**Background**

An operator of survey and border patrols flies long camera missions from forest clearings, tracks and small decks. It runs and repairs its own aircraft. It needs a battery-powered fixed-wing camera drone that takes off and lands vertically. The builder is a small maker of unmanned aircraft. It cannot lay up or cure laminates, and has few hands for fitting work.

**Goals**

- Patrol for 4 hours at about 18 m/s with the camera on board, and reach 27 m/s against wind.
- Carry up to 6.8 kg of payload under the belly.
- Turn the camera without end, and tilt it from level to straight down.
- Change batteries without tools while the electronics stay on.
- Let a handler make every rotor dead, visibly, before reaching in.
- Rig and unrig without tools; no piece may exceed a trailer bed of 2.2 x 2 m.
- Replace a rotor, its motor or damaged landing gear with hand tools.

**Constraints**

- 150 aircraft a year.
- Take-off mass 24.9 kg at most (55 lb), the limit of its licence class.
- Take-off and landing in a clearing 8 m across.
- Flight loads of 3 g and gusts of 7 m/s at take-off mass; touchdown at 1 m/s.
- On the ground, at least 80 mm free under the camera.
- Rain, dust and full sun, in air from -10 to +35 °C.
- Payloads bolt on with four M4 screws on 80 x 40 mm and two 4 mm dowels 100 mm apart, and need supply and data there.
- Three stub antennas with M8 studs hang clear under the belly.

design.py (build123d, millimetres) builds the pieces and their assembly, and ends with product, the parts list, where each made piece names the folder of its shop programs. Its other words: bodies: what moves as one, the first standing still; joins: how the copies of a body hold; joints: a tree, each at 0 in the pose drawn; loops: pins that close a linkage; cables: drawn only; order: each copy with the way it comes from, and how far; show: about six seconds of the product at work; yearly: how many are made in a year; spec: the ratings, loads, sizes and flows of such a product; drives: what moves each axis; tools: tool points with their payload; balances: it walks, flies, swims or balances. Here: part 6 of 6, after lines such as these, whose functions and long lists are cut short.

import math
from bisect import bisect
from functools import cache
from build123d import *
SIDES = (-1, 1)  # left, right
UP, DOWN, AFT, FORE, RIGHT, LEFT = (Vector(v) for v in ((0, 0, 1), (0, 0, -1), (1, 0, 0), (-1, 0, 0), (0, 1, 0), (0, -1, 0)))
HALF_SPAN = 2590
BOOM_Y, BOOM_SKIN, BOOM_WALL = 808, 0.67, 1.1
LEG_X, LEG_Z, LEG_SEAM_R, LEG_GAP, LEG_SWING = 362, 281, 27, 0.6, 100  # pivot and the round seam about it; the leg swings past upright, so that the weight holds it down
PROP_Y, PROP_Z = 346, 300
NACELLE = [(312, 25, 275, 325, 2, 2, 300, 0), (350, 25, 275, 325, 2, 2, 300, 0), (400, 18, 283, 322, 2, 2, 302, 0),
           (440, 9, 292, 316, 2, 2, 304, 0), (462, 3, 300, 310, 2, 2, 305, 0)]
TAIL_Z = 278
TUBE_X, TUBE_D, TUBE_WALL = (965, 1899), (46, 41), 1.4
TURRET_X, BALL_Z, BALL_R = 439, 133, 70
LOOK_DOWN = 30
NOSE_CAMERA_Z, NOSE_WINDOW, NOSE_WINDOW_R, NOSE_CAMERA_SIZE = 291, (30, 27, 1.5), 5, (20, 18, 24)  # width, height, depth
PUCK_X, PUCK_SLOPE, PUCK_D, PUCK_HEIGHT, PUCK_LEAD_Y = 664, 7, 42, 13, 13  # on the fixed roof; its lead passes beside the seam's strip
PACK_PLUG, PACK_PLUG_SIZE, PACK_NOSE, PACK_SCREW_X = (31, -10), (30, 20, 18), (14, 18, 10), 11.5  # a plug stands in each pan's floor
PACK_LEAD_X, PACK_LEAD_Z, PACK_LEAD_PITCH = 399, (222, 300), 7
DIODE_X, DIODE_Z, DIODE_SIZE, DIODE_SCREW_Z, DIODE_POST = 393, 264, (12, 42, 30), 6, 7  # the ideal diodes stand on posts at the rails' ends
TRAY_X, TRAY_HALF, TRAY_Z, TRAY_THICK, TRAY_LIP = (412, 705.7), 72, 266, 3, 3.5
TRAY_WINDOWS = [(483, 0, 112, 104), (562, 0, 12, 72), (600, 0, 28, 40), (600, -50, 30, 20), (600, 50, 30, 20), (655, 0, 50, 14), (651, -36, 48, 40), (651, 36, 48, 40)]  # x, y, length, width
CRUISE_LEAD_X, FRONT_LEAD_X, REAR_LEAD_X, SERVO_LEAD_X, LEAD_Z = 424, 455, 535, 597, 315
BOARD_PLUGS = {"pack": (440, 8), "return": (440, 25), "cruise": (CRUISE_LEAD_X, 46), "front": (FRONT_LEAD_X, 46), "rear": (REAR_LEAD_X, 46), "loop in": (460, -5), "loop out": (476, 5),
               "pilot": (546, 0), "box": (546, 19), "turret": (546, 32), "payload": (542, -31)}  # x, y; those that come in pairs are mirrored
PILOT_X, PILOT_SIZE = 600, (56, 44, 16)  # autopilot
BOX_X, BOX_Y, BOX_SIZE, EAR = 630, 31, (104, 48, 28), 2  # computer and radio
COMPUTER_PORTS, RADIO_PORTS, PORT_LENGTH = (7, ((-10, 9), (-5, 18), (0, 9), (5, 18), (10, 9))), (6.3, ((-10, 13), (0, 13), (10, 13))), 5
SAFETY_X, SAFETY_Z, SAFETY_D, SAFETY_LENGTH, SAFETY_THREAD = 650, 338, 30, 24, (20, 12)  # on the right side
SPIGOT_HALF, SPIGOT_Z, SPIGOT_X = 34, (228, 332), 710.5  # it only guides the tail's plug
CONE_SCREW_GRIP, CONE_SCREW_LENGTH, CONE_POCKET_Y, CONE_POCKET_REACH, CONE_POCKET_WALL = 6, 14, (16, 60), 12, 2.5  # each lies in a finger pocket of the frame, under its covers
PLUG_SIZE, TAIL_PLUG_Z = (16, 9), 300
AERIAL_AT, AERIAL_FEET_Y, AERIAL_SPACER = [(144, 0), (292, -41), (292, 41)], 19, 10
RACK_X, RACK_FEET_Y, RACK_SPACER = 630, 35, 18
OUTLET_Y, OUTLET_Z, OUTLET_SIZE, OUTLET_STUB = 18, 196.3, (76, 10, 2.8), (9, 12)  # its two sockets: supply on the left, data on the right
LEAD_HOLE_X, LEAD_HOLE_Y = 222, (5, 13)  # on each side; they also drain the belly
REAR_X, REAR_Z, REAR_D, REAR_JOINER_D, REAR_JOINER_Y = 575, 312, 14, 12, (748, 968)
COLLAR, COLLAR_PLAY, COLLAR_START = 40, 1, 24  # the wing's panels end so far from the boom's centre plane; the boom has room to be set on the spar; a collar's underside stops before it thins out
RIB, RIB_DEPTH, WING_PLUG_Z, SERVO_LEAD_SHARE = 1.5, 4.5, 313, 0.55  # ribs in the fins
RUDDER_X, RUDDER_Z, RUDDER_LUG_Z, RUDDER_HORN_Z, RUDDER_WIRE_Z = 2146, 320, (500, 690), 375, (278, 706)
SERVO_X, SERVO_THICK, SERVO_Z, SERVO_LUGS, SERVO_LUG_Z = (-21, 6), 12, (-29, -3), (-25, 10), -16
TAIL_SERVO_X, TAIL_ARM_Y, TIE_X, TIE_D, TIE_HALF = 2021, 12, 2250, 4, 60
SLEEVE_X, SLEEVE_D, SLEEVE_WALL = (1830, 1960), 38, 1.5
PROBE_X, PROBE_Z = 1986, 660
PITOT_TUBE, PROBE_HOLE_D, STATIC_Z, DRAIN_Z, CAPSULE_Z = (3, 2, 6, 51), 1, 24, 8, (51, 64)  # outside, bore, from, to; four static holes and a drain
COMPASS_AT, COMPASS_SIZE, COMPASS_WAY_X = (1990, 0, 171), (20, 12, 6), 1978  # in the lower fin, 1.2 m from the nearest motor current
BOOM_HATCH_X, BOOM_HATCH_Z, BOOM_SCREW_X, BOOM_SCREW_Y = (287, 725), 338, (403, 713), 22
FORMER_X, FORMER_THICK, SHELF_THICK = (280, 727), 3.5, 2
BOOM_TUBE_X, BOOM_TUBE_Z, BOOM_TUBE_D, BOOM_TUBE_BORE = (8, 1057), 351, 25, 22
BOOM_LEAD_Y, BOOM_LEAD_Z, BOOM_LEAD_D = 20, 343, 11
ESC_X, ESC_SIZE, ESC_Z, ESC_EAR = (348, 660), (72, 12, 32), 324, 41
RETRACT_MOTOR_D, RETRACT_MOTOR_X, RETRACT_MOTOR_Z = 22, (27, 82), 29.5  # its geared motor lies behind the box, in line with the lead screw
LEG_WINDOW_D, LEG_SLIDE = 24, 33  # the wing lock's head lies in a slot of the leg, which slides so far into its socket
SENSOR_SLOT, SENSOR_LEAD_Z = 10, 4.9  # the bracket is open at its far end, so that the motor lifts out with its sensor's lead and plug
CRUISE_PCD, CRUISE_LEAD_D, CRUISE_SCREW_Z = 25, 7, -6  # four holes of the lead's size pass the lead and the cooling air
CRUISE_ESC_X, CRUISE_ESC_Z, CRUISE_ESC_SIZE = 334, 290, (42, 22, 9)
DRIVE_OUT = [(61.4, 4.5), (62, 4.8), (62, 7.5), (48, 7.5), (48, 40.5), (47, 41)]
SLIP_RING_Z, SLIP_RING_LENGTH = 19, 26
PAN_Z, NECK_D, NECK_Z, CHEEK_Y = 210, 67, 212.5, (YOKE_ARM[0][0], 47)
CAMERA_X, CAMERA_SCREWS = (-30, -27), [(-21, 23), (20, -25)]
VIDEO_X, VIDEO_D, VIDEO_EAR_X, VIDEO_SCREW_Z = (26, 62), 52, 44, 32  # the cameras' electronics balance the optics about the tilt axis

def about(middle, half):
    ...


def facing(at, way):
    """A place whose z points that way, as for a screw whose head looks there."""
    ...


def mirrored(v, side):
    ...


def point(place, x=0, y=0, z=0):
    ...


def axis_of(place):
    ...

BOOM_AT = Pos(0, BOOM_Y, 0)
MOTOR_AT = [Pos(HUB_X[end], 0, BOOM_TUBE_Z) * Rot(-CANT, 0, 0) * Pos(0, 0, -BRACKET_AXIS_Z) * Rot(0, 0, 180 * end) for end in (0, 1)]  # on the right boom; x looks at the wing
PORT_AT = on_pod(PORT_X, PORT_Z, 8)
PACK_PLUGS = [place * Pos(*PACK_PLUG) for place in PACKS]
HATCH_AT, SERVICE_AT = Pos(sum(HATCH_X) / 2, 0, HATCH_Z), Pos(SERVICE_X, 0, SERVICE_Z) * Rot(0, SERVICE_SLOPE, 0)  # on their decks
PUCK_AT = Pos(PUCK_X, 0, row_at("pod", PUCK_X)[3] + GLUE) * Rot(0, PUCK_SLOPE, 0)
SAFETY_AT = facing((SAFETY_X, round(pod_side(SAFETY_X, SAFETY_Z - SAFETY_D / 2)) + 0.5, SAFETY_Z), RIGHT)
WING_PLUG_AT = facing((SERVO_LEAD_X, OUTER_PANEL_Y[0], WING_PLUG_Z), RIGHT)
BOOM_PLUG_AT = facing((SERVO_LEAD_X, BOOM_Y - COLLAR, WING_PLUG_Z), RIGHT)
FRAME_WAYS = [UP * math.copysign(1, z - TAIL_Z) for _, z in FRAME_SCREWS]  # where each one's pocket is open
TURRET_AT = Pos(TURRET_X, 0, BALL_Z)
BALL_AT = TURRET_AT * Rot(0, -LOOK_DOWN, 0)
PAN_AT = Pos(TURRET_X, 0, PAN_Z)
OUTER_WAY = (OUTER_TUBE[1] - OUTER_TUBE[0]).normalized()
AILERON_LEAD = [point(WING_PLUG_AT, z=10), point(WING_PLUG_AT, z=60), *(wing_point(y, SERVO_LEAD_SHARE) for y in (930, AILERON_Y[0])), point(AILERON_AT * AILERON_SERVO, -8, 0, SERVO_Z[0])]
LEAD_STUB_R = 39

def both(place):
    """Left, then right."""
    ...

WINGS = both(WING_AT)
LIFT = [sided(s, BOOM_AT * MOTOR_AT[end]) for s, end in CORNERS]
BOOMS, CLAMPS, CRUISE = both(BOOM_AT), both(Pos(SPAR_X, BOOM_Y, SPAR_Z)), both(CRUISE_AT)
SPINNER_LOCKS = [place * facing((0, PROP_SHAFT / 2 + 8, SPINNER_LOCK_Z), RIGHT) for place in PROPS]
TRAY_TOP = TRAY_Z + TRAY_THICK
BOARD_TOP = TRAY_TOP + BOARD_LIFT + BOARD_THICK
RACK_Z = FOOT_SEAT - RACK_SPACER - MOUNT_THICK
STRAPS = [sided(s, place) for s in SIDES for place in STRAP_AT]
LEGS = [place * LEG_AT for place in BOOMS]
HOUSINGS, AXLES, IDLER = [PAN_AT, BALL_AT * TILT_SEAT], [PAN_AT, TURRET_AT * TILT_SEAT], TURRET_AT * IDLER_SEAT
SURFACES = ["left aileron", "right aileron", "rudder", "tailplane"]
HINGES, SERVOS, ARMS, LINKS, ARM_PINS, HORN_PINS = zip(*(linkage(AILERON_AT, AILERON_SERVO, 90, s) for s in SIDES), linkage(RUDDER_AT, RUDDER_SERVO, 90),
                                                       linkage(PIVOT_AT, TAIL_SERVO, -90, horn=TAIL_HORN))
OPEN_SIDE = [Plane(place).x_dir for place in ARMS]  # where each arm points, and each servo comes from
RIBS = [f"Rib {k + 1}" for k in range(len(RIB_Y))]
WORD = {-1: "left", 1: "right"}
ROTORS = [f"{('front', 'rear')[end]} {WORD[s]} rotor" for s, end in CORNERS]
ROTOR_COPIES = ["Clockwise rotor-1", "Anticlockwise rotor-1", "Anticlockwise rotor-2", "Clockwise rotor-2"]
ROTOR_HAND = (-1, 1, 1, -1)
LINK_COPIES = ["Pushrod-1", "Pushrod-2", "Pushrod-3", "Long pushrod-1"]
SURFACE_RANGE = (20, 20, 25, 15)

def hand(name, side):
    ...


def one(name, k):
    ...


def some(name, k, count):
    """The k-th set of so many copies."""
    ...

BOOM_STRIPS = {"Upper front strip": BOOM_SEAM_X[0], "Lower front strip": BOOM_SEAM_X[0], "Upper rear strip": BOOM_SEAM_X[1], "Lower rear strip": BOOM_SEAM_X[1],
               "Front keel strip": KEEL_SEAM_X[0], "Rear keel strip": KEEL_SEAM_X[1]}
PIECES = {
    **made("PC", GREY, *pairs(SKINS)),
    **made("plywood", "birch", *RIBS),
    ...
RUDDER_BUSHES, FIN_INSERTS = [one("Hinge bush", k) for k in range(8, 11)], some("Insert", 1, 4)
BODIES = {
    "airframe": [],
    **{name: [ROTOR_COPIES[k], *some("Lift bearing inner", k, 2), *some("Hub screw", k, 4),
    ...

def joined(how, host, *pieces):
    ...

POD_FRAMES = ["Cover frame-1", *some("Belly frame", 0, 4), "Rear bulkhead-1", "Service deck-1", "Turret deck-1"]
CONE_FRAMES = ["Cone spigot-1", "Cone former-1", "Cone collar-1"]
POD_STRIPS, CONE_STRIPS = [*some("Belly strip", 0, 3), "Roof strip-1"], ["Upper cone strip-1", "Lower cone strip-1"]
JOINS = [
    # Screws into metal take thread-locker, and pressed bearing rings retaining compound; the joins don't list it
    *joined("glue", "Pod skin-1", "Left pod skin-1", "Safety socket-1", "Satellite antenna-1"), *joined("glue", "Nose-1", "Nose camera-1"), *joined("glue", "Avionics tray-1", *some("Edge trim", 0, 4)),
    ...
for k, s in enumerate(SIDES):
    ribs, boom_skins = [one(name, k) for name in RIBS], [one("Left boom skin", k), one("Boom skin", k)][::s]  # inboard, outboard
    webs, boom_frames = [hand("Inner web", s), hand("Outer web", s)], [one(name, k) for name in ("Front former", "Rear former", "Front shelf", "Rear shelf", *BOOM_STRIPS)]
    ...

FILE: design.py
for k in range(4):
    JOINS += [
        *joined("press", one("Motor base", k), *some("Lift bearing outer", k, 2)), *joined("glue", one("Motor base", k), one("Lift stator", k)),
        *joined("press", one("Motor shaft", k), one("Motor bell", k)), *joined("snap", one("Motor shaft", k), one("Circlip", k)),
        *joined("glue", one("Motor shaft", k), one("Sensor magnet", k), *some("Lift bearing inner", k, 2)), *joined("glue", one("Motor bell", k), one("Magnet ring", k)),
        *joined("press", LINK_COPIES[k], one("Arm pin", k), one("Horn pin", k))]


def hinge(name, on, moves, place, reach=None):
    return {"name": name, "type": "hinge", "on": on, "moves": moves, "at": place.position, "axis": axis_of(place), **({"range": list(reach)} if reach else {})}


JOINTS = [
    *(hinge(name, "airframe", name, place) for name, place in zip(ROTORS, LIFT)),
    *(hinge(f"{WORD[s]} propeller", "airframe", f"{WORD[s]} propeller", place) for s, place in zip(SIDES, CRUISE)),
    *(hinge(name, "airframe", name, place, about(0, reach)) for name, place, reach in zip(SURFACES, HINGES, SURFACE_RANGE)),
    *(hinge(f"{name} servo", "airframe", f"{name} arm", place) for name, place in zip(SURFACES, ARMS)),
    *(hinge(f"{name} rod", f"{name} arm", f"{name} rod", place) for name, place in zip(SURFACES, LINKS)),
    *(hinge(f"{WORD[s]} leg", "airframe", f"{WORD[s]} leg", facing(place.position, RIGHT), (0, LEG_SWING)) for s, place in zip(SIDES, LEGS)),
    hinge("pan", "airframe", "yoke", PAN_AT),
    hinge("tilt", "yoke", "ball", facing(TURRET_AT.position, LEFT), (-20 - LOOK_DOWN, 115 - LOOK_DOWN))]
# Hover at 24.9 kg asks 62 N and 2 N m of each rotor at 3000 rpm; at 4200 rpm each gives 120 N. The propellers' pitch speed is 35 m/s, for 27 m/s of flight.
# The servos' torque is raised by HORN / ARM; the air asks 0.35 N m at most of a surface. Pins and bushes leave the tailplane 0.26 degrees of play, the others 0.5.
# A leg's weight and the air ask 0.5 N m of its retract; on the ground the retract's lock holds it, not the motor.
DRIVES = [
    *({"joint": name, "by": [one("Lift stator", k), one("Magnet ring", k)], "rated": 2.7, "peak": 3.9, "speed": 4200 * 6} for k, name in enumerate(ROTORS)),
    *({"joint": f"{WORD[s]} propeller", "by": [one("Cruise stator", k), one("Cruise bell", k)], "rated": 0.6, "peak": 0.9, "speed": 8200 * 6} for k, s in enumerate(SIDES)),
    *({"joint": name, "by": [one("Servo case", k), one("Servo output", k)], "rated": 0.5, "peak": 1.1, "speed": 300} for k, name in enumerate(SURFACES)),
    *({"joint": f"{WORD[s]} leg", "by": [one("Retract case", k), one("Retract trunnion", k)], "rated": 1, "peak": 2, "speed": 60} for k, s in enumerate(SIDES)),
    *({"joint": name, "by": [one("Drive stator", k), one("Drive rotor", k)], "rated": 0.1, "peak": 0.28, "speed": 120} for k, name in enumerate(("pan", "tilt")))]


def lead(d, finish, corners, body="airframe", side=1):
    """A cable along straight runs between the corners, each bent to a little over three diameters."""
    corners = [mirrored(c, side) for c in corners]
    ways = [(b - a).normalized() for a, b in zip(corners, corners[1:])]
    through = [(corners[0], ways[0])]
    for corner, before, after in zip(corners[1:], ways, ways[1:]):
        reach = max(3.15 * d * math.tan(math.radians(before.get_angle(after)) / 2), 1.5)
        through += [(corner - before * reach, before), (corner + after * reach, after)]
    through.append((corners[-1], ways[-1]))
    return {"d": d, "finish": finish, "through": [[body, p, way] for p, way in through]}


DROP_X, OUTLET_LEAD_Z, BELLY_LEAD_Z, BAY_LEAD_Z = TRAY_WINDOWS[1][0], 219, 226, 229.5


def from_board(plug, z):
    return [(*BOARD_PLUGS[plug], BOARD_TOP), (*BOARD_PLUGS[plug], z)]


def under_tray(plug, z):
    """Up from the board, and down through the window behind it."""
    return [*from_board(plug, 292), *((DROP_X, BOARD_PLUGS[plug][1], v) for v in (292, z))]


def to_port(side, port, lane_y, lane_z=BELLY_LEAD_Z, start=566):
    """Along the belly under computer (-1) and radio (1), and up into a socket at the rear opening."""
    aside, drop = (COMPUTER_PORTS, RADIO_PORTS)[side > 0][1][port]
    y, z, face = side * BOX_Y + aside, TRAY_Z - drop, BOX_X + BOX_SIZE[0] / 2 + PORT_LENGTH
    return [(start, lane_y, lane_z), (face - 5, lane_y, lane_z), (face + 9, y, lane_z + 6), (face + 9, y, z), (face, y, z)]


def over_outlet(side):
    return [(RACK_X, side * OUTLET_Y, z) for z in (OUTLET_Z + OUTLET_STUB[1], OUTLET_LEAD_Z)]


POWER, SIGNAL, COAX = "#b02018 rubber", "black rubber", "#c0281e plastic"
IN_Y, OUT_Y, ESC_HALF = BOOM_Y - BOOM_LEAD_Y, BOOM_Y + BOOM_LEAD_Y, ESC_SIZE[0] / 2
PILOT_TOP, BOX_FRONT, BOX_LEAD_Z = TRAY_TOP + PILOT_SIZE[2], BOX_X - BOX_SIZE[0] / 2, TRAY_Z - 14
DRIVE_SOCKET_Z = DRIVE_OUT[-1][1] + 3.5
TAIL_LEAD = [(SPIGOT_X + 9.5, 0, TAIL_PLUG_Z), (780, 0, TAIL_PLUG_Z), (TUBE_X[0] - 30, 0, TAIL_Z), (SLEEVE_X[1] - 30, 0, TAIL_Z)]
CABLES = [
    *(cable for place, s in zip(PACK_PLUGS, SIDES) for x, (plus, minus) in [(place.position.X + PACK_PLUG_SIZE[0] / 2, about(-PACK_PLUG[1], PACK_LEAD_PITCH / 2))] for cable in (
        lead(6.5, POWER, [(x, plus, PACK_LEAD_Z[0]), *((PACK_LEAD_X, plus, z) for z in (PACK_LEAD_Z[0], DIODE_Z - DIODE_SIZE[2] / 2))], side=s),
        lead(6.5, POWER, [*((PACK_LEAD_X, BOARD_PLUGS["pack"][1], z) for z in (DIODE_Z + DIODE_SIZE[2] / 2, PACK_LEAD_Z[1])), *from_board("pack", PACK_LEAD_Z[1])[::-1]], side=s),
        lead(6.5, POWER, [(x, minus, PACK_LEAD_Z[0]), (PACK_LEAD_X, minus, PACK_LEAD_Z[0]), *((PACK_LEAD_X, BOARD_PLUGS["return"][1], z) for z in (246, PACK_LEAD_Z[1])), *from_board("return", PACK_LEAD_Z[1])[::-1]], side=s),
        lead(2.5, SIGNAL, [(x, 4, BAY_LEAD_Z), (345, 4, BAY_LEAD_Z), (365, 1.4, BAY_LEAD_Z), (408, 1.4, 234), (408, 1.4, 312), (425, 14, 350), (PILOT_X - 16, 14, 350), (PILOT_X - 16, 14, PILOT_TOP)], side=s))),
    lead(2.5, SIGNAL, [(PACK_PLUGS[1].position.X + PACK_PLUG_SIZE[0] / 2, 14, BAY_LEAD_Z), (346, 14, BAY_LEAD_Z), (368, 23.5, BELLY_LEAD_Z), (402, 23.5, BELLY_LEAD_Z), (416, 36, 238), (480, 36, 238), *to_port(-1, 3, -2.5)]),
    *(lead(8, POWER, [*from_board(end, SAFETY_Z), (SAFETY_X - y, y, SAFETY_Z), point(SAFETY_AT, -y, 0, -SAFETY_LENGTH)]) for end in ("loop in", "loop out") for y in BOARD_PLUGS[end][1:]),
    lead(2.5, POWER, [*under_tray("turret", BOX_LEAD_Z + 7.5), (540, 24, BOX_LEAD_Z + 7.5), *(point(PAN_AT, x, 3.5, DRIVE_SOCKET_Z) for x in (35, 14))]),
    lead(3, POWER, [*under_tray("payload", OUTLET_LEAD_Z), *((x, -11, OUTLET_LEAD_Z) for x in (578, 600)), *over_outlet(-1)[::-1]]),
    lead(2.5, SIGNAL, [*over_outlet(1), *to_port(-1, 4, 11, OUTLET_LEAD_Z, RACK_X + 25)]),
    lead(3, SIGNAL, [*from_board("pilot", 296), (PILOT_X - 10, 0, 296), (PILOT_X - 10, 0, PILOT_TOP)]),
    lead(2.5, SIGNAL, [(PILOT_X + PILOT_SIZE[1] / 2, 2, TRAY_TOP + 7), (645, 2, TRAY_TOP + 7), (645, 2, BOX_LEAD_Z), (645, BOX_SIZE[1] / 2 - BOX_Y, BOX_LEAD_Z)]),
    lead(2.5, SIGNAL, [point(PUCK_AT, 0, PUCK_LEAD_Y), (PUCK_X, PUCK_LEAD_Y, 352), (PILOT_X + 12, 16, 352), (PILOT_X + 12, 16, PILOT_TOP)]),

    lead(2.5, SIGNAL, [(NOSE_CAMERA_SIZE[2], 0, NOSE_CAMERA_Z), (50, 0, NOSE_CAMERA_Z), (132, -63, 272), (392, -63, 272), (410, -55, BOX_LEAD_Z), (520, -45, BOX_LEAD_Z), *to_port(-1, 0, -13)]),
    lead(3, SIGNAL, [(PILOT_X + PILOT_SIZE[1] / 2, -8, TRAY_TOP + 10), (650, -8, TRAY_TOP + 10), (680, 0, TAIL_PLUG_Z), (SPIGOT_X - 12.5, 0, TAIL_PLUG_Z)]),
    lead(2.5, SIGNAL, [*(Vector(p) + LEFT * 4 for p in TAIL_LEAD), (TAIL_SERVO_X - 40, -11, TAIL_Z + 3), (TAIL_SERVO_X + SERVO_X[0], -11, TAIL_Z + 3)]),
    lead(2.5, SIGNAL, [*TAIL_LEAD, (1985, -8, TAIL_Z + 10), (2066, -8, TAIL_Z + 10), (2090, -3, TAIL_Z + 10), (2090, -3, RUDDER_HORN_Z + SERVO_Z[0])]),
    lead(2.5, SIGNAL, [*(Vector(p) + UP * 3 for p in TAIL_LEAD), (1985, -7, TAIL_Z + 13), (2067, -7, TAIL_Z + 13), (2067, 0, 340), (2067, 0, PROBE_Z), (PROBE_X + CAPSULE_Z[1], 0, PROBE_Z)]),
    lead(2.5, SIGNAL, [*(Vector(p) + DOWN * 3 for p in TAIL_LEAD), (COMPASS_WAY_X, 0, TAIL_Z - 3), (COMPASS_WAY_X, 0, 240), Vector(COMPASS_AT) + UP * 30, Vector(COMPASS_AT) + UP * COMPASS_SIZE[2]]),
    # turret
    lead(2.5, SIGNAL, [*(point(PAN_AT, z=SLIP_RING_Z + SLIP_RING_LENGTH + z) for z in (0, 10)), (520, -15, BOX_LEAD_Z + 4), *to_port(-1, 2, -6)]),
    lead(2.5, SIGNAL, [*(point(PAN_AT, x, -3.5, DRIVE_SOCKET_Z) for x in (14, 35)), (520, -28, BOX_LEAD_Z), *to_port(-1, 1, -9.5)]),
    lead(2.5, SIGNAL, [point(BALL_AT, x, y, z) for x, y, z in ((11, -4, 0), (11, -13, 0), (-10, -13, 8), (CAMERA_X[1], -13, 8))], "ball"),
    lead(2.5, SIGNAL, [point(BALL_AT, x, -13, 15) for x in (VIDEO_X[0], CAMERA_X[1])], "ball")]
HARNESS = lead(2.5, SIGNAL, [point(TURRET_AT, 0, y, z) for y, z in ((0, PAN_Z + SLIP_RING_Z - BALL_Z), (0, 73.5), (-14, 72.3), (-29, 67.5), (-41.5, 60.3), (-46.5, 51), (-46, 32), (-53, 20), (-53, 0), (-27, 0))], "yoke")
HARNESS["through"].append(["ball", point(BALL_AT, CAMERA_X[1], -15, -4), axis_of(BALL_AT * facing((0, 0, 0), FORE))])
CABLES.append(HARNESS)
for (x, y), hole_y, k in zip(AERIAL_AT, (-LEAD_HOLE_Y[0], -LEAD_HOLE_Y[1], LEAD_HOLE_Y[1]), (0, -1, 1)):
    outside = [(x - 3.5, y, 184), (LEAD_HOLE_X + 8, y, 184), (LEAD_HOLE_X, hole_y, 184)] if k else [(x + 3.5, y, 184), (206, y, 184), (208, hole_y, 165), (LEAD_HOLE_X, hole_y, 165)]
    CABLES.append(lead(1.6, COAX, [*outside, (LEAD_HOLE_X, hole_y, 210), (350 - 3 * k, hole_y, 210), (364, 42 + 4 * k, 210), (402, 46 + 4 * k, 238), (480, 46 + 4 * k, 238), *to_port(1, k + 1, 6 + 3 * k)]))
for s in SIDES:
    CABLES += [
        lead(2.5, POWER, [*under_tray("box", BOX_LEAD_Z), (BOX_FRONT, BOARD_PLUGS["box"][1], BOX_LEAD_Z)], side=s),
        lead(7, POWER, [*from_board("front", LEAD_Z), (FRONT_LEAD_X, IN_Y, LEAD_Z), (415, IN_Y, BOOM_LEAD_Z), (ESC_X[0] + ESC_HALF, IN_Y, BOOM_LEAD_Z)], side=s),
        lead(7, POWER, [*from_board("rear", LEAD_Z), (REAR_LEAD_X, IN_Y, LEAD_Z), (REAR_LEAD_X + 40, IN_Y, BOOM_LEAD_Z), (ESC_X[1] - ESC_HALF, IN_Y, BOOM_LEAD_Z)], side=s),
        lead(5, POWER, [*from_board("cruise", LEAD_Z), (CRUISE_LEAD_X, PROP_Y, LEAD_Z), (390, PROP_Y, CRUISE_ESC_Z + 1), (CRUISE_ESC_X + CRUISE_ESC_SIZE[0], PROP_Y, CRUISE_ESC_Z + 1)], side=s),
        lead(4, SIGNAL, [(CRUISE_ESC_X, s * PROP_Y + 8, CRUISE_ESC_Z + 2), (329, s * PROP_Y + 8, CRUISE_ESC_Z + 2), (317, s * PROP_Y + CRUISE_PCD / 2, PROP_Z), (NACELLE[0][0] - 3, s * PROP_Y + CRUISE_PCD / 2, PROP_Z)]),
        lead(3, SIGNAL, [(SERVO_LEAD_X, 22, PILOT_TOP), (SERVO_LEAD_X, 22, REAR_Z - 2), point(BOOM_PLUG_AT, 0, 0, -42) + DOWN * 3, *(point(BOOM_PLUG_AT, z=z) for z in (-22, -12))], side=s),
        lead(3, SIGNAL, [point(BOOM_PLUG_AT, z=10), point(WING_PLUG_AT, z=-12)], side=s),
        lead(2.5, SIGNAL, [(x, BOOM_Y + y, z) for x, y, z in ((SERVO_LEAD_X + 4, 10 - COLLAR, WING_PLUG_Z + 2), (SERVO_LEAD_X + 4, 10, WING_PLUG_Z + 2), (590, 27, BOOM_HATCH_Z), (470, 27, BOOM_HATCH_Z),
                                                              (460, 6, 306), (LEG_X + RETRACT_MOTOR_X[1], 4, 306))], side=s),
        lead(3, SIGNAL, AILERON_LEAD, side=s)]
    for end, way in ((0, 1), (1, -1)):
        motor, tube_end, former_x = BOOM_AT * MOTOR_AT[end], BOOM_TUBE_X[end], FORMER_X[end] + FORMER_THICK / 2
        CABLES += [
            lead(6, SIGNAL, [(ESC_X[end] - way * ESC_HALF, IN_Y, BOOM_LEAD_Z), (tube_end + way * 15, IN_Y, BOOM_LEAD_Z), point(motor * Rot(0, 0, -30 * way) * Pos(LEAD_STUB_R, 0, 11) * Rot(0, 0, 30 * way), 3)], side=s),
            lead(2.5, SIGNAL, [*(point(motor, x, way * y, SENSOR_LEAD_Z) for x, y in ((9, 0), (-31, 0), (-29, 30), (20, 31))), point(motor, 40, way * 27, 9), (tube_end + way * 5, OUT_Y, BOOM_LEAD_Z),
                               (former_x, OUT_Y, BOOM_LEAD_Z), (former_x + way * 12, OUT_Y - 7, BOOM_HATCH_Z), (ESC_X[end] - way * 22, OUT_Y - 7, ESC_Z + 7),
                               (ESC_X[end] - way * 22, IN_Y + ESC_SIZE[1] / 2, ESC_Z + 7)], side=s)]


def put(names, way=None, travel=0):
    names = [names] if isinstance(names, str) else list(names)
    return {"put": names, **({"from": way, "travel": travel} if travel else {})}


def group(name, way, travel, *steps):
    return [{"group": name, "steps": list(steps)}, put("@" + name, way, travel)]


def bearing(name, k):
    return [one(f"{name} bearing outer", k), one(f"{name} bearing inner", k)]


def motor_steps(k):
    up = axis_of(LIFT[k])
    return [*group(f"lift motor {k + 1}", up, 70, put(one("Motor base", k)), put(bearing("Lift", 2 * k + 1), -up, 35), put(one("Race spacer", k), -up, 30), put(bearing("Lift", 2 * k), -up, 20),
                   put(one("Lift stator", k), up, 35), put(one("Lift wave washer", k), up, 10),
                   *group(f"bell {k + 1}", up, 35, put(one("Motor bell", k)), put(one("Magnet ring", k), -up, 20), put(one("Motor shaft", k), up, 50), put(one("Bell spacer", k), -up, 30),
                          put(one("Sensor magnet", k), -up, 8)),
                   put(one("Circlip", k), -up, 15), put(one("Sensor board", k), -up, 10), put(some("Sensor screw", k, 2), -up, 12)),
            put(some("Base screw", k, 4), -up, 18)]


def rotor_steps(k):
    up = axis_of(LIFT[k])
    return [put(ROTOR_COPIES[k], up, 25), put(one("Rotor plate", k), up, 10), put(some("Hub screw", k, 4), up, 25), put(one("Rotor cap", k), up, 35), put(one("Cap screw", k), up, 25)]


def servo_steps(k):
    out = OPEN_SIDE[k]
    return [*group(f"{SURFACES[k]} linkage", out, 35, put([one("Servo case", k), one("Servo output", k)]), put(LINK_COPIES[k], out, 12), put(one("Arm pin", k), axis_of(ARM_PINS[k]), 8)),
            put(one("Horn pin", k), axis_of(HORN_PINS[k]), 7)]


def cover_steps(k, cover):
    return [put(cover, OPEN_SIDE[k], 15), put(some("Servo screw", k, 2), OPEN_SIDE[k], 20)]


def drive_steps(k, *more):
    inward = axis_of(HOUSINGS[k])
    return [*group(f"turret drive {k + 1}", -inward, 60, put(one("Drive housing", k)), put(bearing("Turret", 2 * k), inward, 40), put(one("Drive spacer", k), inward, 35),
                   put(bearing("Turret", 2 * k + 1), inward, 30), put(one("Drive axle", k), -inward, 40), put(one("Drive wave washer", k), inward, 25), put(one("Drive circlip", k), inward, 25),
                   put(one("Drive rotor", k), inward, 20), put(one("Drive stator", k), inward, 25),
                   put(one("Encoder ring", k), inward, 10), *more, put(one("Drive board", k), inward, 10), put(some("Drive board screw", k, 3), inward, 10)),
            put(some("Housing screw", k, 4), -inward, 25)]


def frame_steps(pads, feet, spacers, plate, screws):
    return [*([put(pads, DOWN, 20)] if pads else []), put(feet, DOWN, 20), put(spacers, DOWN, 20), *plate, put(screws, DOWN, 50)]


def aerial_steps(k):
    plate = group(f"aerial {k + 1}", DOWN, 40, put(one("Aerial plate", k)), put([one("Aerial", k), one("Aerial radome", k)], DOWN, 30), put(one("Aerial nut", k), UP, 30))
    pads, screws = ([*some("Inner pad", k - 1, 2), *some("Outer pad", k - 1, 2)], [*some("Foot screw", k + 1, 2), *some("Long foot screw", k - 1, 2)]) if k else ([], some("Foot screw", 0, 4))
    return frame_steps(pads, some("Foot rail", k, 2), some("Short spacer", k, 4), plate, screws)


def pod_side_steps(k, s):
    return [put(hand("Pod skin", s)), put([hand("Tray rail", s), hand("Saddle block", s)], LEFT * s, 80), put(hand("Wing stub", s), RIGHT * s, 20), put(one("Saddle plate", k), LEFT * s, 80),
            put(some("Saddle screw", k, 2), RIGHT * s, 28)]


def retract_steps(k):
    return [put([one("Retract case", k), one("Retract trunnion", k)], DOWN, 25), put(some("Retract screw", k, 4), DOWN, 50),
            put(one("Leg fairing", k), DOWN, 45), put(one("Thumb screw", 2 + 2 * k), LEFT, 20), put(one("Thumb screw", 3 + 2 * k), RIGHT, 20)]


def leg_steps(k, s):
    return [{"group": f"{WORD[s]} leg", "steps": [put(one("Leg", k)), put(one("Leg strut", k), FORE, 290), put(one("Leg foot", k), AFT, 5), put(one("Leg foot screw", k), AFT, 20)]},
            {"put": [f"@{WORD[s]} leg"], "path": [AFT * LEG_SLIDE, DOWN * 30]}, put(one("Strut screw", k), DOWN, 30)]


def wing_steps(k, s):
    out, spar, up = RIGHT * s, mirrored(OUTER_WAY, s), axis_of(WINGS[k])
    ribs, (inboard, outboard) = [one(name, k) for name in RIBS], [one("Left boom skin", k), one("Boom skin", k)][::s]
    return [
        *group(f"{WORD[s]} centre panel", out, 770, put(hand("Lower centre skin", s)), put([*ribs[:2], hand("Hard point", s)], up, 30), put(hand("Lower centre liner", s), UP, 50),
               put(hand("Upper centre liner", s), UP, 40), put(hand("Upper centre skin", s), up, 35), put(hand("Nacelle", s), FORE + DOWN * 0.3, 130), put(some("Nacelle screw", k, 3), DOWN, 25),
               put(one("Cruise controller", k), FORE, 80), put(one("Stop screw", k), DOWN, 20)),
        *group(f"{WORD[s]} cruise drive", FORE, 20, put(one("Motor mount", k)), put([one("Cruise stator", k), one("Cruise bell", k)], FORE, 50), put(some("Cruise screw", k, 4), AFT, 20)),
        put(one("Mount screw", 2 * k), DOWN, 10), put(one("Mount screw", 2 * k + 1), UP, 10),
        put(one("Field socket", 3 + k), out, 15), put(one("Spar sleeve", k), out, 70),
        *group(f"{WORD[s]} boom", out, 100, put(one("Boom tube", k)), put(one("Clamp core", k), DOWN, 20), put(one("Tube cap", k), UP, 20),
               *group(f"{WORD[s]} front shelf", FORE, 410, put(one("Front shelf", k)), put(some("Big insert", k + 1, 4), DOWN, 10)), put(one("Front former", k), FORE, 290), put(one("Rear former", k), AFT, 340),
               *(step for end, (name, way) in enumerate((("Front cup", FORE), ("Rear cup", AFT)))
                 for step in (put(one("Motor bracket", 2 * k + end), way, 40), {"put": [hand(name, s)], "path": [DOWN * 3, way * 140]})),
               put(inboard, -out, 50), put([one(name, k) for name in BOOM_STRIPS], out, 60), put(one("Rear shelf", k), out, 80),
               put(outboard, out, 50), put(hand("Inner collar", s), -out, 30), put(one("Field plug", 3 + k), -out, 15), put(hand("Outer collar", s), out, 30), put(one("Field socket", k), out, 15),
               *motor_steps(2 * k), *motor_steps(2 * k + 1), put(some("Lift controller", k, 2), UP, 50), put(some("Controller screw", k, 4), UP, 50), *retract_steps(k)),
        put(some("Clamp screw", k, 4), UP, 60), put(hand("Boom hatch", s), UP, 45), put(some("Boom hatch screw", k, 2), UP, 50),
        *group(f"{WORD[s]} outer panel", out, 210, put(hand("Lower outer skin", s)), put(hand("Lower outer liner", s), UP, 40), put([*ribs[2:], hand("Inner web", s), hand("Outer web", s)], up, 30), put([hand("Root block", s), hand("Joiner block", s)], UP, 30),
               put(one("Outer spar", k), -spar, 1120), put(one("Tip spar", k), -spar, 1640),
               put([one("Wing joiner", k), one("Rear joiner", k), one("Field plug", k)], -out, 230), put(hand("Upper outer liner", s), UP, 40),
               *group(f"{WORD[s]} upper outer skin", up, 35, put(hand("Upper outer skin", s)), put(hand("Servo seat", s), -up, 20)),
               *group(f"{WORD[s]} aileron with bushes", Plane(HINGES[k]).x_dir, 70, put(hand("Aileron", s)), put(some("Hinge bush", k, 4), axis_of(HINGES[k]), 600), put(one("Horn bush", k), axis_of(HINGES[k]), 2.2)),
               put(one("Aileron wire", k), axis_of(HINGES[k]), 710), put(hand("Wing tip", s), spar, 15),
               *servo_steps(k), *cover_steps(k, hand("Aileron servo cover", s))),
        put(one("Wing lock screw", k), DOWN, 45), *leg_steps(k, s), put(f"{WORD[s].title()} propeller-1", FORE, 25), put(one("Spinner", k), FORE, 12),
        put(one("Spinner lock", k), axis_of(SPINNER_LOCKS[k]), 12)]


def from_pockets(name, way):
    """Screws that are laid into the rear frame's pockets and then pushed home."""
    return [{"put": [one(name, k)], "path": [way, out * 35]} for k, out in enumerate(FRAME_WAYS)]


BEHIND = axis_of(BALL_AT * facing((0, 0, 0), AFT))
# Joiners and blind-mate plugs are bonded while they sit in their counterparts, and each cable is pulled in before its shell is closed; the order leaves that out
ORDER = [
    *pod_side_steps(1, 1), put("Safety socket-1", RIGHT, 30), put(POD_FRAMES[:-1], LEFT, 165), put("Turret deck-1", LEFT, 165), put(POD_STRIPS, LEFT, 90),
    *group("nose", LEFT, 135, put("Nose-1"), put("Nose camera-1", FORE, 30)), put(some("Pan rail", 0, 2), UP, 15),
    *(step for k in range(2) for step in group(f"pan {k + 1}", UP, 25, put(one("Battery pan", k)), put(one("Pack plug", k), DOWN, 15), put(some("Pack plug screw", k, 2), UP, 10))),
    put(some("Pan screw", 0, 8), UP, 30), put("Ideal diodes-1", UP, 40), put(some("Diode screw", 0, 4), AFT, 15), put("Hatch deck-1", LEFT, 165),
    *group("left side", LEFT, 90, *pod_side_steps(0, -1)), put(some("Insert", 0, 4), UP, 8), put("Satellite antenna-1", UP, 15), put(some("Big insert", 0, 4), AFT, 10),
    *drive_steps(0, put(["Slip ring body-1", "Slip ring spindle-1"], UP, 25), put("Cable bush-1", DOWN, 15)),
    *group("avionics", AFT, 310, put("Avionics tray-1"), put(some("Edge trim", 0, 2), LEFT, 6), put(some("Edge trim", 1, 2), RIGHT, 6),
           put(some("Board spacer", 0, 4), UP, 10), put("Power board-1", UP, 10), put(some("Board screw", 0, 4), UP, 15), put("Autopilot-1", UP, 10),
           put(some("Unit screw", 0, 4), UP, 20), put(["Mission computer-1", "Radio-1"], DOWN, 10), put([one("Unit screw", k) for k in range(4, 12)], DOWN, 32)),
    put("Rear frame-1", AFT, 10), *from_pockets("Frame screw", AFT * 13), put("Field socket-3", AFT, 60),
    *group("nose cover", DOWN, 120, put("Nose cover-1"), *(put(one("Port window", k), axis_of(place), 8) for k, place in enumerate(both(PORT_AT)))),
    put(["Cover screw-1", "Cover screw-3"], LEFT, 16), put(["Cover screw-2", "Cover screw-4"], RIGHT, 16),
    *(step for k, place in enumerate(STRAPS) for step in (put(one("Side strap", k), axis_of(place), 8), put(some("Strap screw", k, 2), axis_of(place), 10))),
    put("Yoke-1", DOWN, 30), put(some("Axle screw", 0, 3), DOWN, 20),
    *group("ball", DOWN, 140, put("Ball front-1"), put("Camera block-1", BEHIND, 105), put(some("Ball screw", 0, 2), BEHIND, 80), *drive_steps(1), put(bearing("Turret", 4), LEFT, 15),
           put("Idler axle-1", LEFT, 15), put("Harness grommet-1", LEFT, 15), put("Axle plug-1", RIGHT, 8), put("Ball gasket-1", BEHIND, 5),
           *group("ball back", BEHIND, 20, put("Ball back-1"), put("Breather-1", LEFT, 5), put("Video unit-1", -BEHIND, 30), put(some("Video screw", 0, 2), -BEHIND, 20)), put(some("Ball screw", 1, 2), BEHIND, 30)),
    put(some("Axle screw", 1, 3), RIGHT, 12), put(some("Axle screw", 2, 3), LEFT, 12),
    *(put(one("Yoke cap", k), RIGHT * s, 20) for k, s in enumerate(SIDES)),
    *aerial_steps(0), *aerial_steps(1), *aerial_steps(2), put(some("Payload socket", 0, 2), DOWN, 15),
    *frame_steps(some("Rack pad", 0, 4), some("Frame foot", 0, 4), some("Long spacer", 0, 4), [put("Rack plate-1", DOWN, 20)], some("Long foot screw", 1, 4)),
    put(["Main spar-1", "Rear spar-1"], RIGHT, 950), *wing_steps(0, -1), *wing_steps(1, 1),
    *group("tail", AFT, 60, put("Lower fin-1"), put("Compass-1", UP, 100), put("Lower hub-1", UP, 25), put("Fin spar-1", UP, 195),
           *group("tailplane pivot", UP, 15, put("Tailplane shaft-1"), put("Tailplane horn-1", RIGHT, 190), put("Horn bush-4", RIGHT, 5), put("Cross pin-1", UP, 15),
                  put(bearing("Tail", 0), LEFT, 165), put(bearing("Tail", 1), RIGHT, 165)),
           *servo_steps(3), put(some("Tail servo screw", 0, 2), UP, 15),
           *group("upper fin", UP, 330, put("Upper fin-1"), *group("rudder with bushes", AFT, 85, put("Rudder-1"), put(RUDDER_BUSHES, DOWN, 400), put("Horn bush-3", UP, 2.2)),
                  put("Rudder wire-1", DOWN, 435), put("Upper hub-1", DOWN, 25), put(FIN_INSERTS, DOWN, 8), *servo_steps(2), *cover_steps(2, "Rudder servo cover-1"),
                  *group("probe", FORE, 30, put("Air probe-1"), put("Pitot tube-1", AFT, 60), put("Airspeed sensor-1", AFT, 12))),
           put(some("Fin screw", 0, 4), DOWN, 25), put("Tail sleeve-1", FORE, 70), put("Tail tube-1", FORE, 80),
           *group("cone", FORE, 120, put("Cone skin-1"), put(CONE_FRAMES, LEFT, 160), put(CONE_STRIPS, LEFT, 90), put("Left cone skin-1", LEFT, 85),
                  put(some("Tail insert", 0, 4), FORE, 10), put("Field plug-3", FORE, 15)),
           *group("right tailplane", RIGHT, 180, put("Tailplane-1"), put("Tailplane tie-1", LEFT, 65)), put("Left tailplane-1", LEFT, 180), put(some("Ring screw", 0, 2), DOWN, 20)),
    *from_pockets("Tail thumb screw", FORE * (CONE_SCREW_LENGTH + 1)), *(put(hand("Frame cover", s), RIGHT * s, 85) for s in SIDES), *(step for k in range(4) for step in rotor_steps(k)),
    put("Service hatch-1", axis_of(SERVICE_AT), 20), put(some("Service screw", 0, 4), axis_of(SERVICE_AT), 15), put(some("Battery pack", 0, 2), UP, 190),
    *group("keeper", UP, 25, put("Pack keeper-1"), put(some("Pack pad", 0, 2), DOWN, 8)), put(some("Thumb screw", 3, 2), UP, 25),
    put("Battery hatch-1", UP, 40), put(some("Thumb screw", 0, 2), UP, 25), put("Safety plug-1", RIGHT, 15)]

SPIN = {name: 1080 * way for name, way in zip(ROTORS, ROTOR_HAND)}
product = {
    "name": "VTOL fixed-wing camera drone",
    "yearly": 150,
    "pieces": PIECES,
    "bodies": BODIES,
    "joins": JOINS,
    "joints": JOINTS,
    "loops": [{"between": [f"{name} rod", name], "at": point(place, z=2.4), "axis": axis_of(place)} for name, place in zip(SURFACES, HORN_PINS)],
    "drives": DRIVES,
    "tools": [{"on": "Rack plate-1", "at": [RACK_X, 0, RACK_Z], "payload_kg": 6.8}],
    "balances": True,
    # Rails, all from the power board. Each pack has its own fuse and lifts straight off its plug, so one can be changed while the other feeds the avionics.
    # The ideal diodes sit in the aircraft, between each plug and the board: the plug of an empty bay is dead, and neither pack charges the other.
    #   43 V pack rail: two packs, 35 A each in hover and 119 A each with all six motors at their peak, by two 8 AWG leads each to 240 A terminals.
    #     Each pack's gauge tells the autopilot its charge, current and temperature on CAN, by the plug's signal ways, and a loop through them that it is seated.
    #     While only one pack answers, the autopilot keeps the motors under 200 A and lands.
    #   43 V motor rail: the pack rail through the 250 A safety loop (two 6 AWG leads); with its plug pulled no rotor or propeller turns, and each controller also stops when its CAN commands end.
    #     Four lift controllers, 49 A peak each behind a 60 A fuse, by the boom leads (2 x 12 AWG and CAN); each drives its own fan, feeds its stator by a three-core lead and reads its parking sensor by a thin one.
    #     Two cruise controllers, 21 A peak each behind a 30 A fuse, by the nacelle leads (2 x 16 AWG and CAN); each feeds its motor by a three-core lead.
    #     No drive has a brake, no controller feeds current back, and a suppressor on each 43 V rail takes the switching spikes.
    #   Four converters and the payload's outlet hang on the pack rail, each behind its own fuse:
    #   12 V 5 A: mission computer and radio (2.3 A), and from the computer the nose camera.
    #   12 V 5 A: the pan driver and, through the slip ring, cameras, video unit and tilt driver (3.7 A with both motors at their 1.5 A peak; each driver reads its own encoder).
    #   8 V 5 A: the four servos and the two retracts (1 A each, and only in hover), by way of the autopilot and the blind-mate plugs of booms, outer panels and tail.
    #   5 V 5 A: autopilot, satellite receiver, compass and airspeed sensor. The three aerials reach the radio by coaxial leads.
    #   43 V 5 A: the left socket over the rack; the right one carries the payload's data to the computer.
    #   A payload in the rear bay gets data and 12 V by that plug's signal ways; the computer switches the 12 V on once the payload has answered.
    # The leads that stay in the pod end on the rear faces of computer and radio, and are plugged there through the rear opening, after the tray is in.
    "cables": CABLES,
    "order": ORDER,
    "show": [
        {"move": SPIN, "seconds": 1.5, "steady": True},
        {"move": {**{name: 2 * turn for name, turn in SPIN.items()}, "left propeller": -1080, "right propeller": 1080, "tailplane": 12}, "seconds": 1.5, "steady": True},
        {"move": {"left propeller": -2160, "right propeller": 2160, "tailplane": -8, "left aileron": 18, "right aileron": 18, "rudder": 22, "pan": 120, "tilt": 45}, "seconds": 1.5, "steady": True},
        {"move": {"left propeller": -3240, "right propeller": 3240, "tailplane": 0, "left aileron": -18, "right aileron": -18, "rudder": -22, "pan": -60, "tilt": -30}, "seconds": 1.5, "steady": True},
        {"move": {**{name: 3 * turn for name, turn in SPIN.items()}, "left aileron": 0, "right aileron": 0, "rudder": 0, "left leg": LEG_SWING, "right leg": LEG_SWING}, "seconds": 2, "steady": True}],
    # 55 lb, 24.9 kg, is the take-off limit. As drawn, with two packs (3.1 kg each) and the 1.2 kg turret, it weighs 23.9 kg, and the rack takes 1.0 kg more.
    # With a payload cassette of a pack's size and mass in the rear bay, on its plug and under the keeper, the balance holds, and cassette, rack and turret are 5.3 kg within the limit.
    "spec": {"grams": 24900, "size": [2730, 2 * HALF_SPAN, 736], "volts": 43,
             "loads": [{"on": one("Leg foot", k), "newtons": 490, "way": [-0.985, 0, -0.174]} for k in range(2)]},  # a touchdown, as the leg meets it when it is down
}
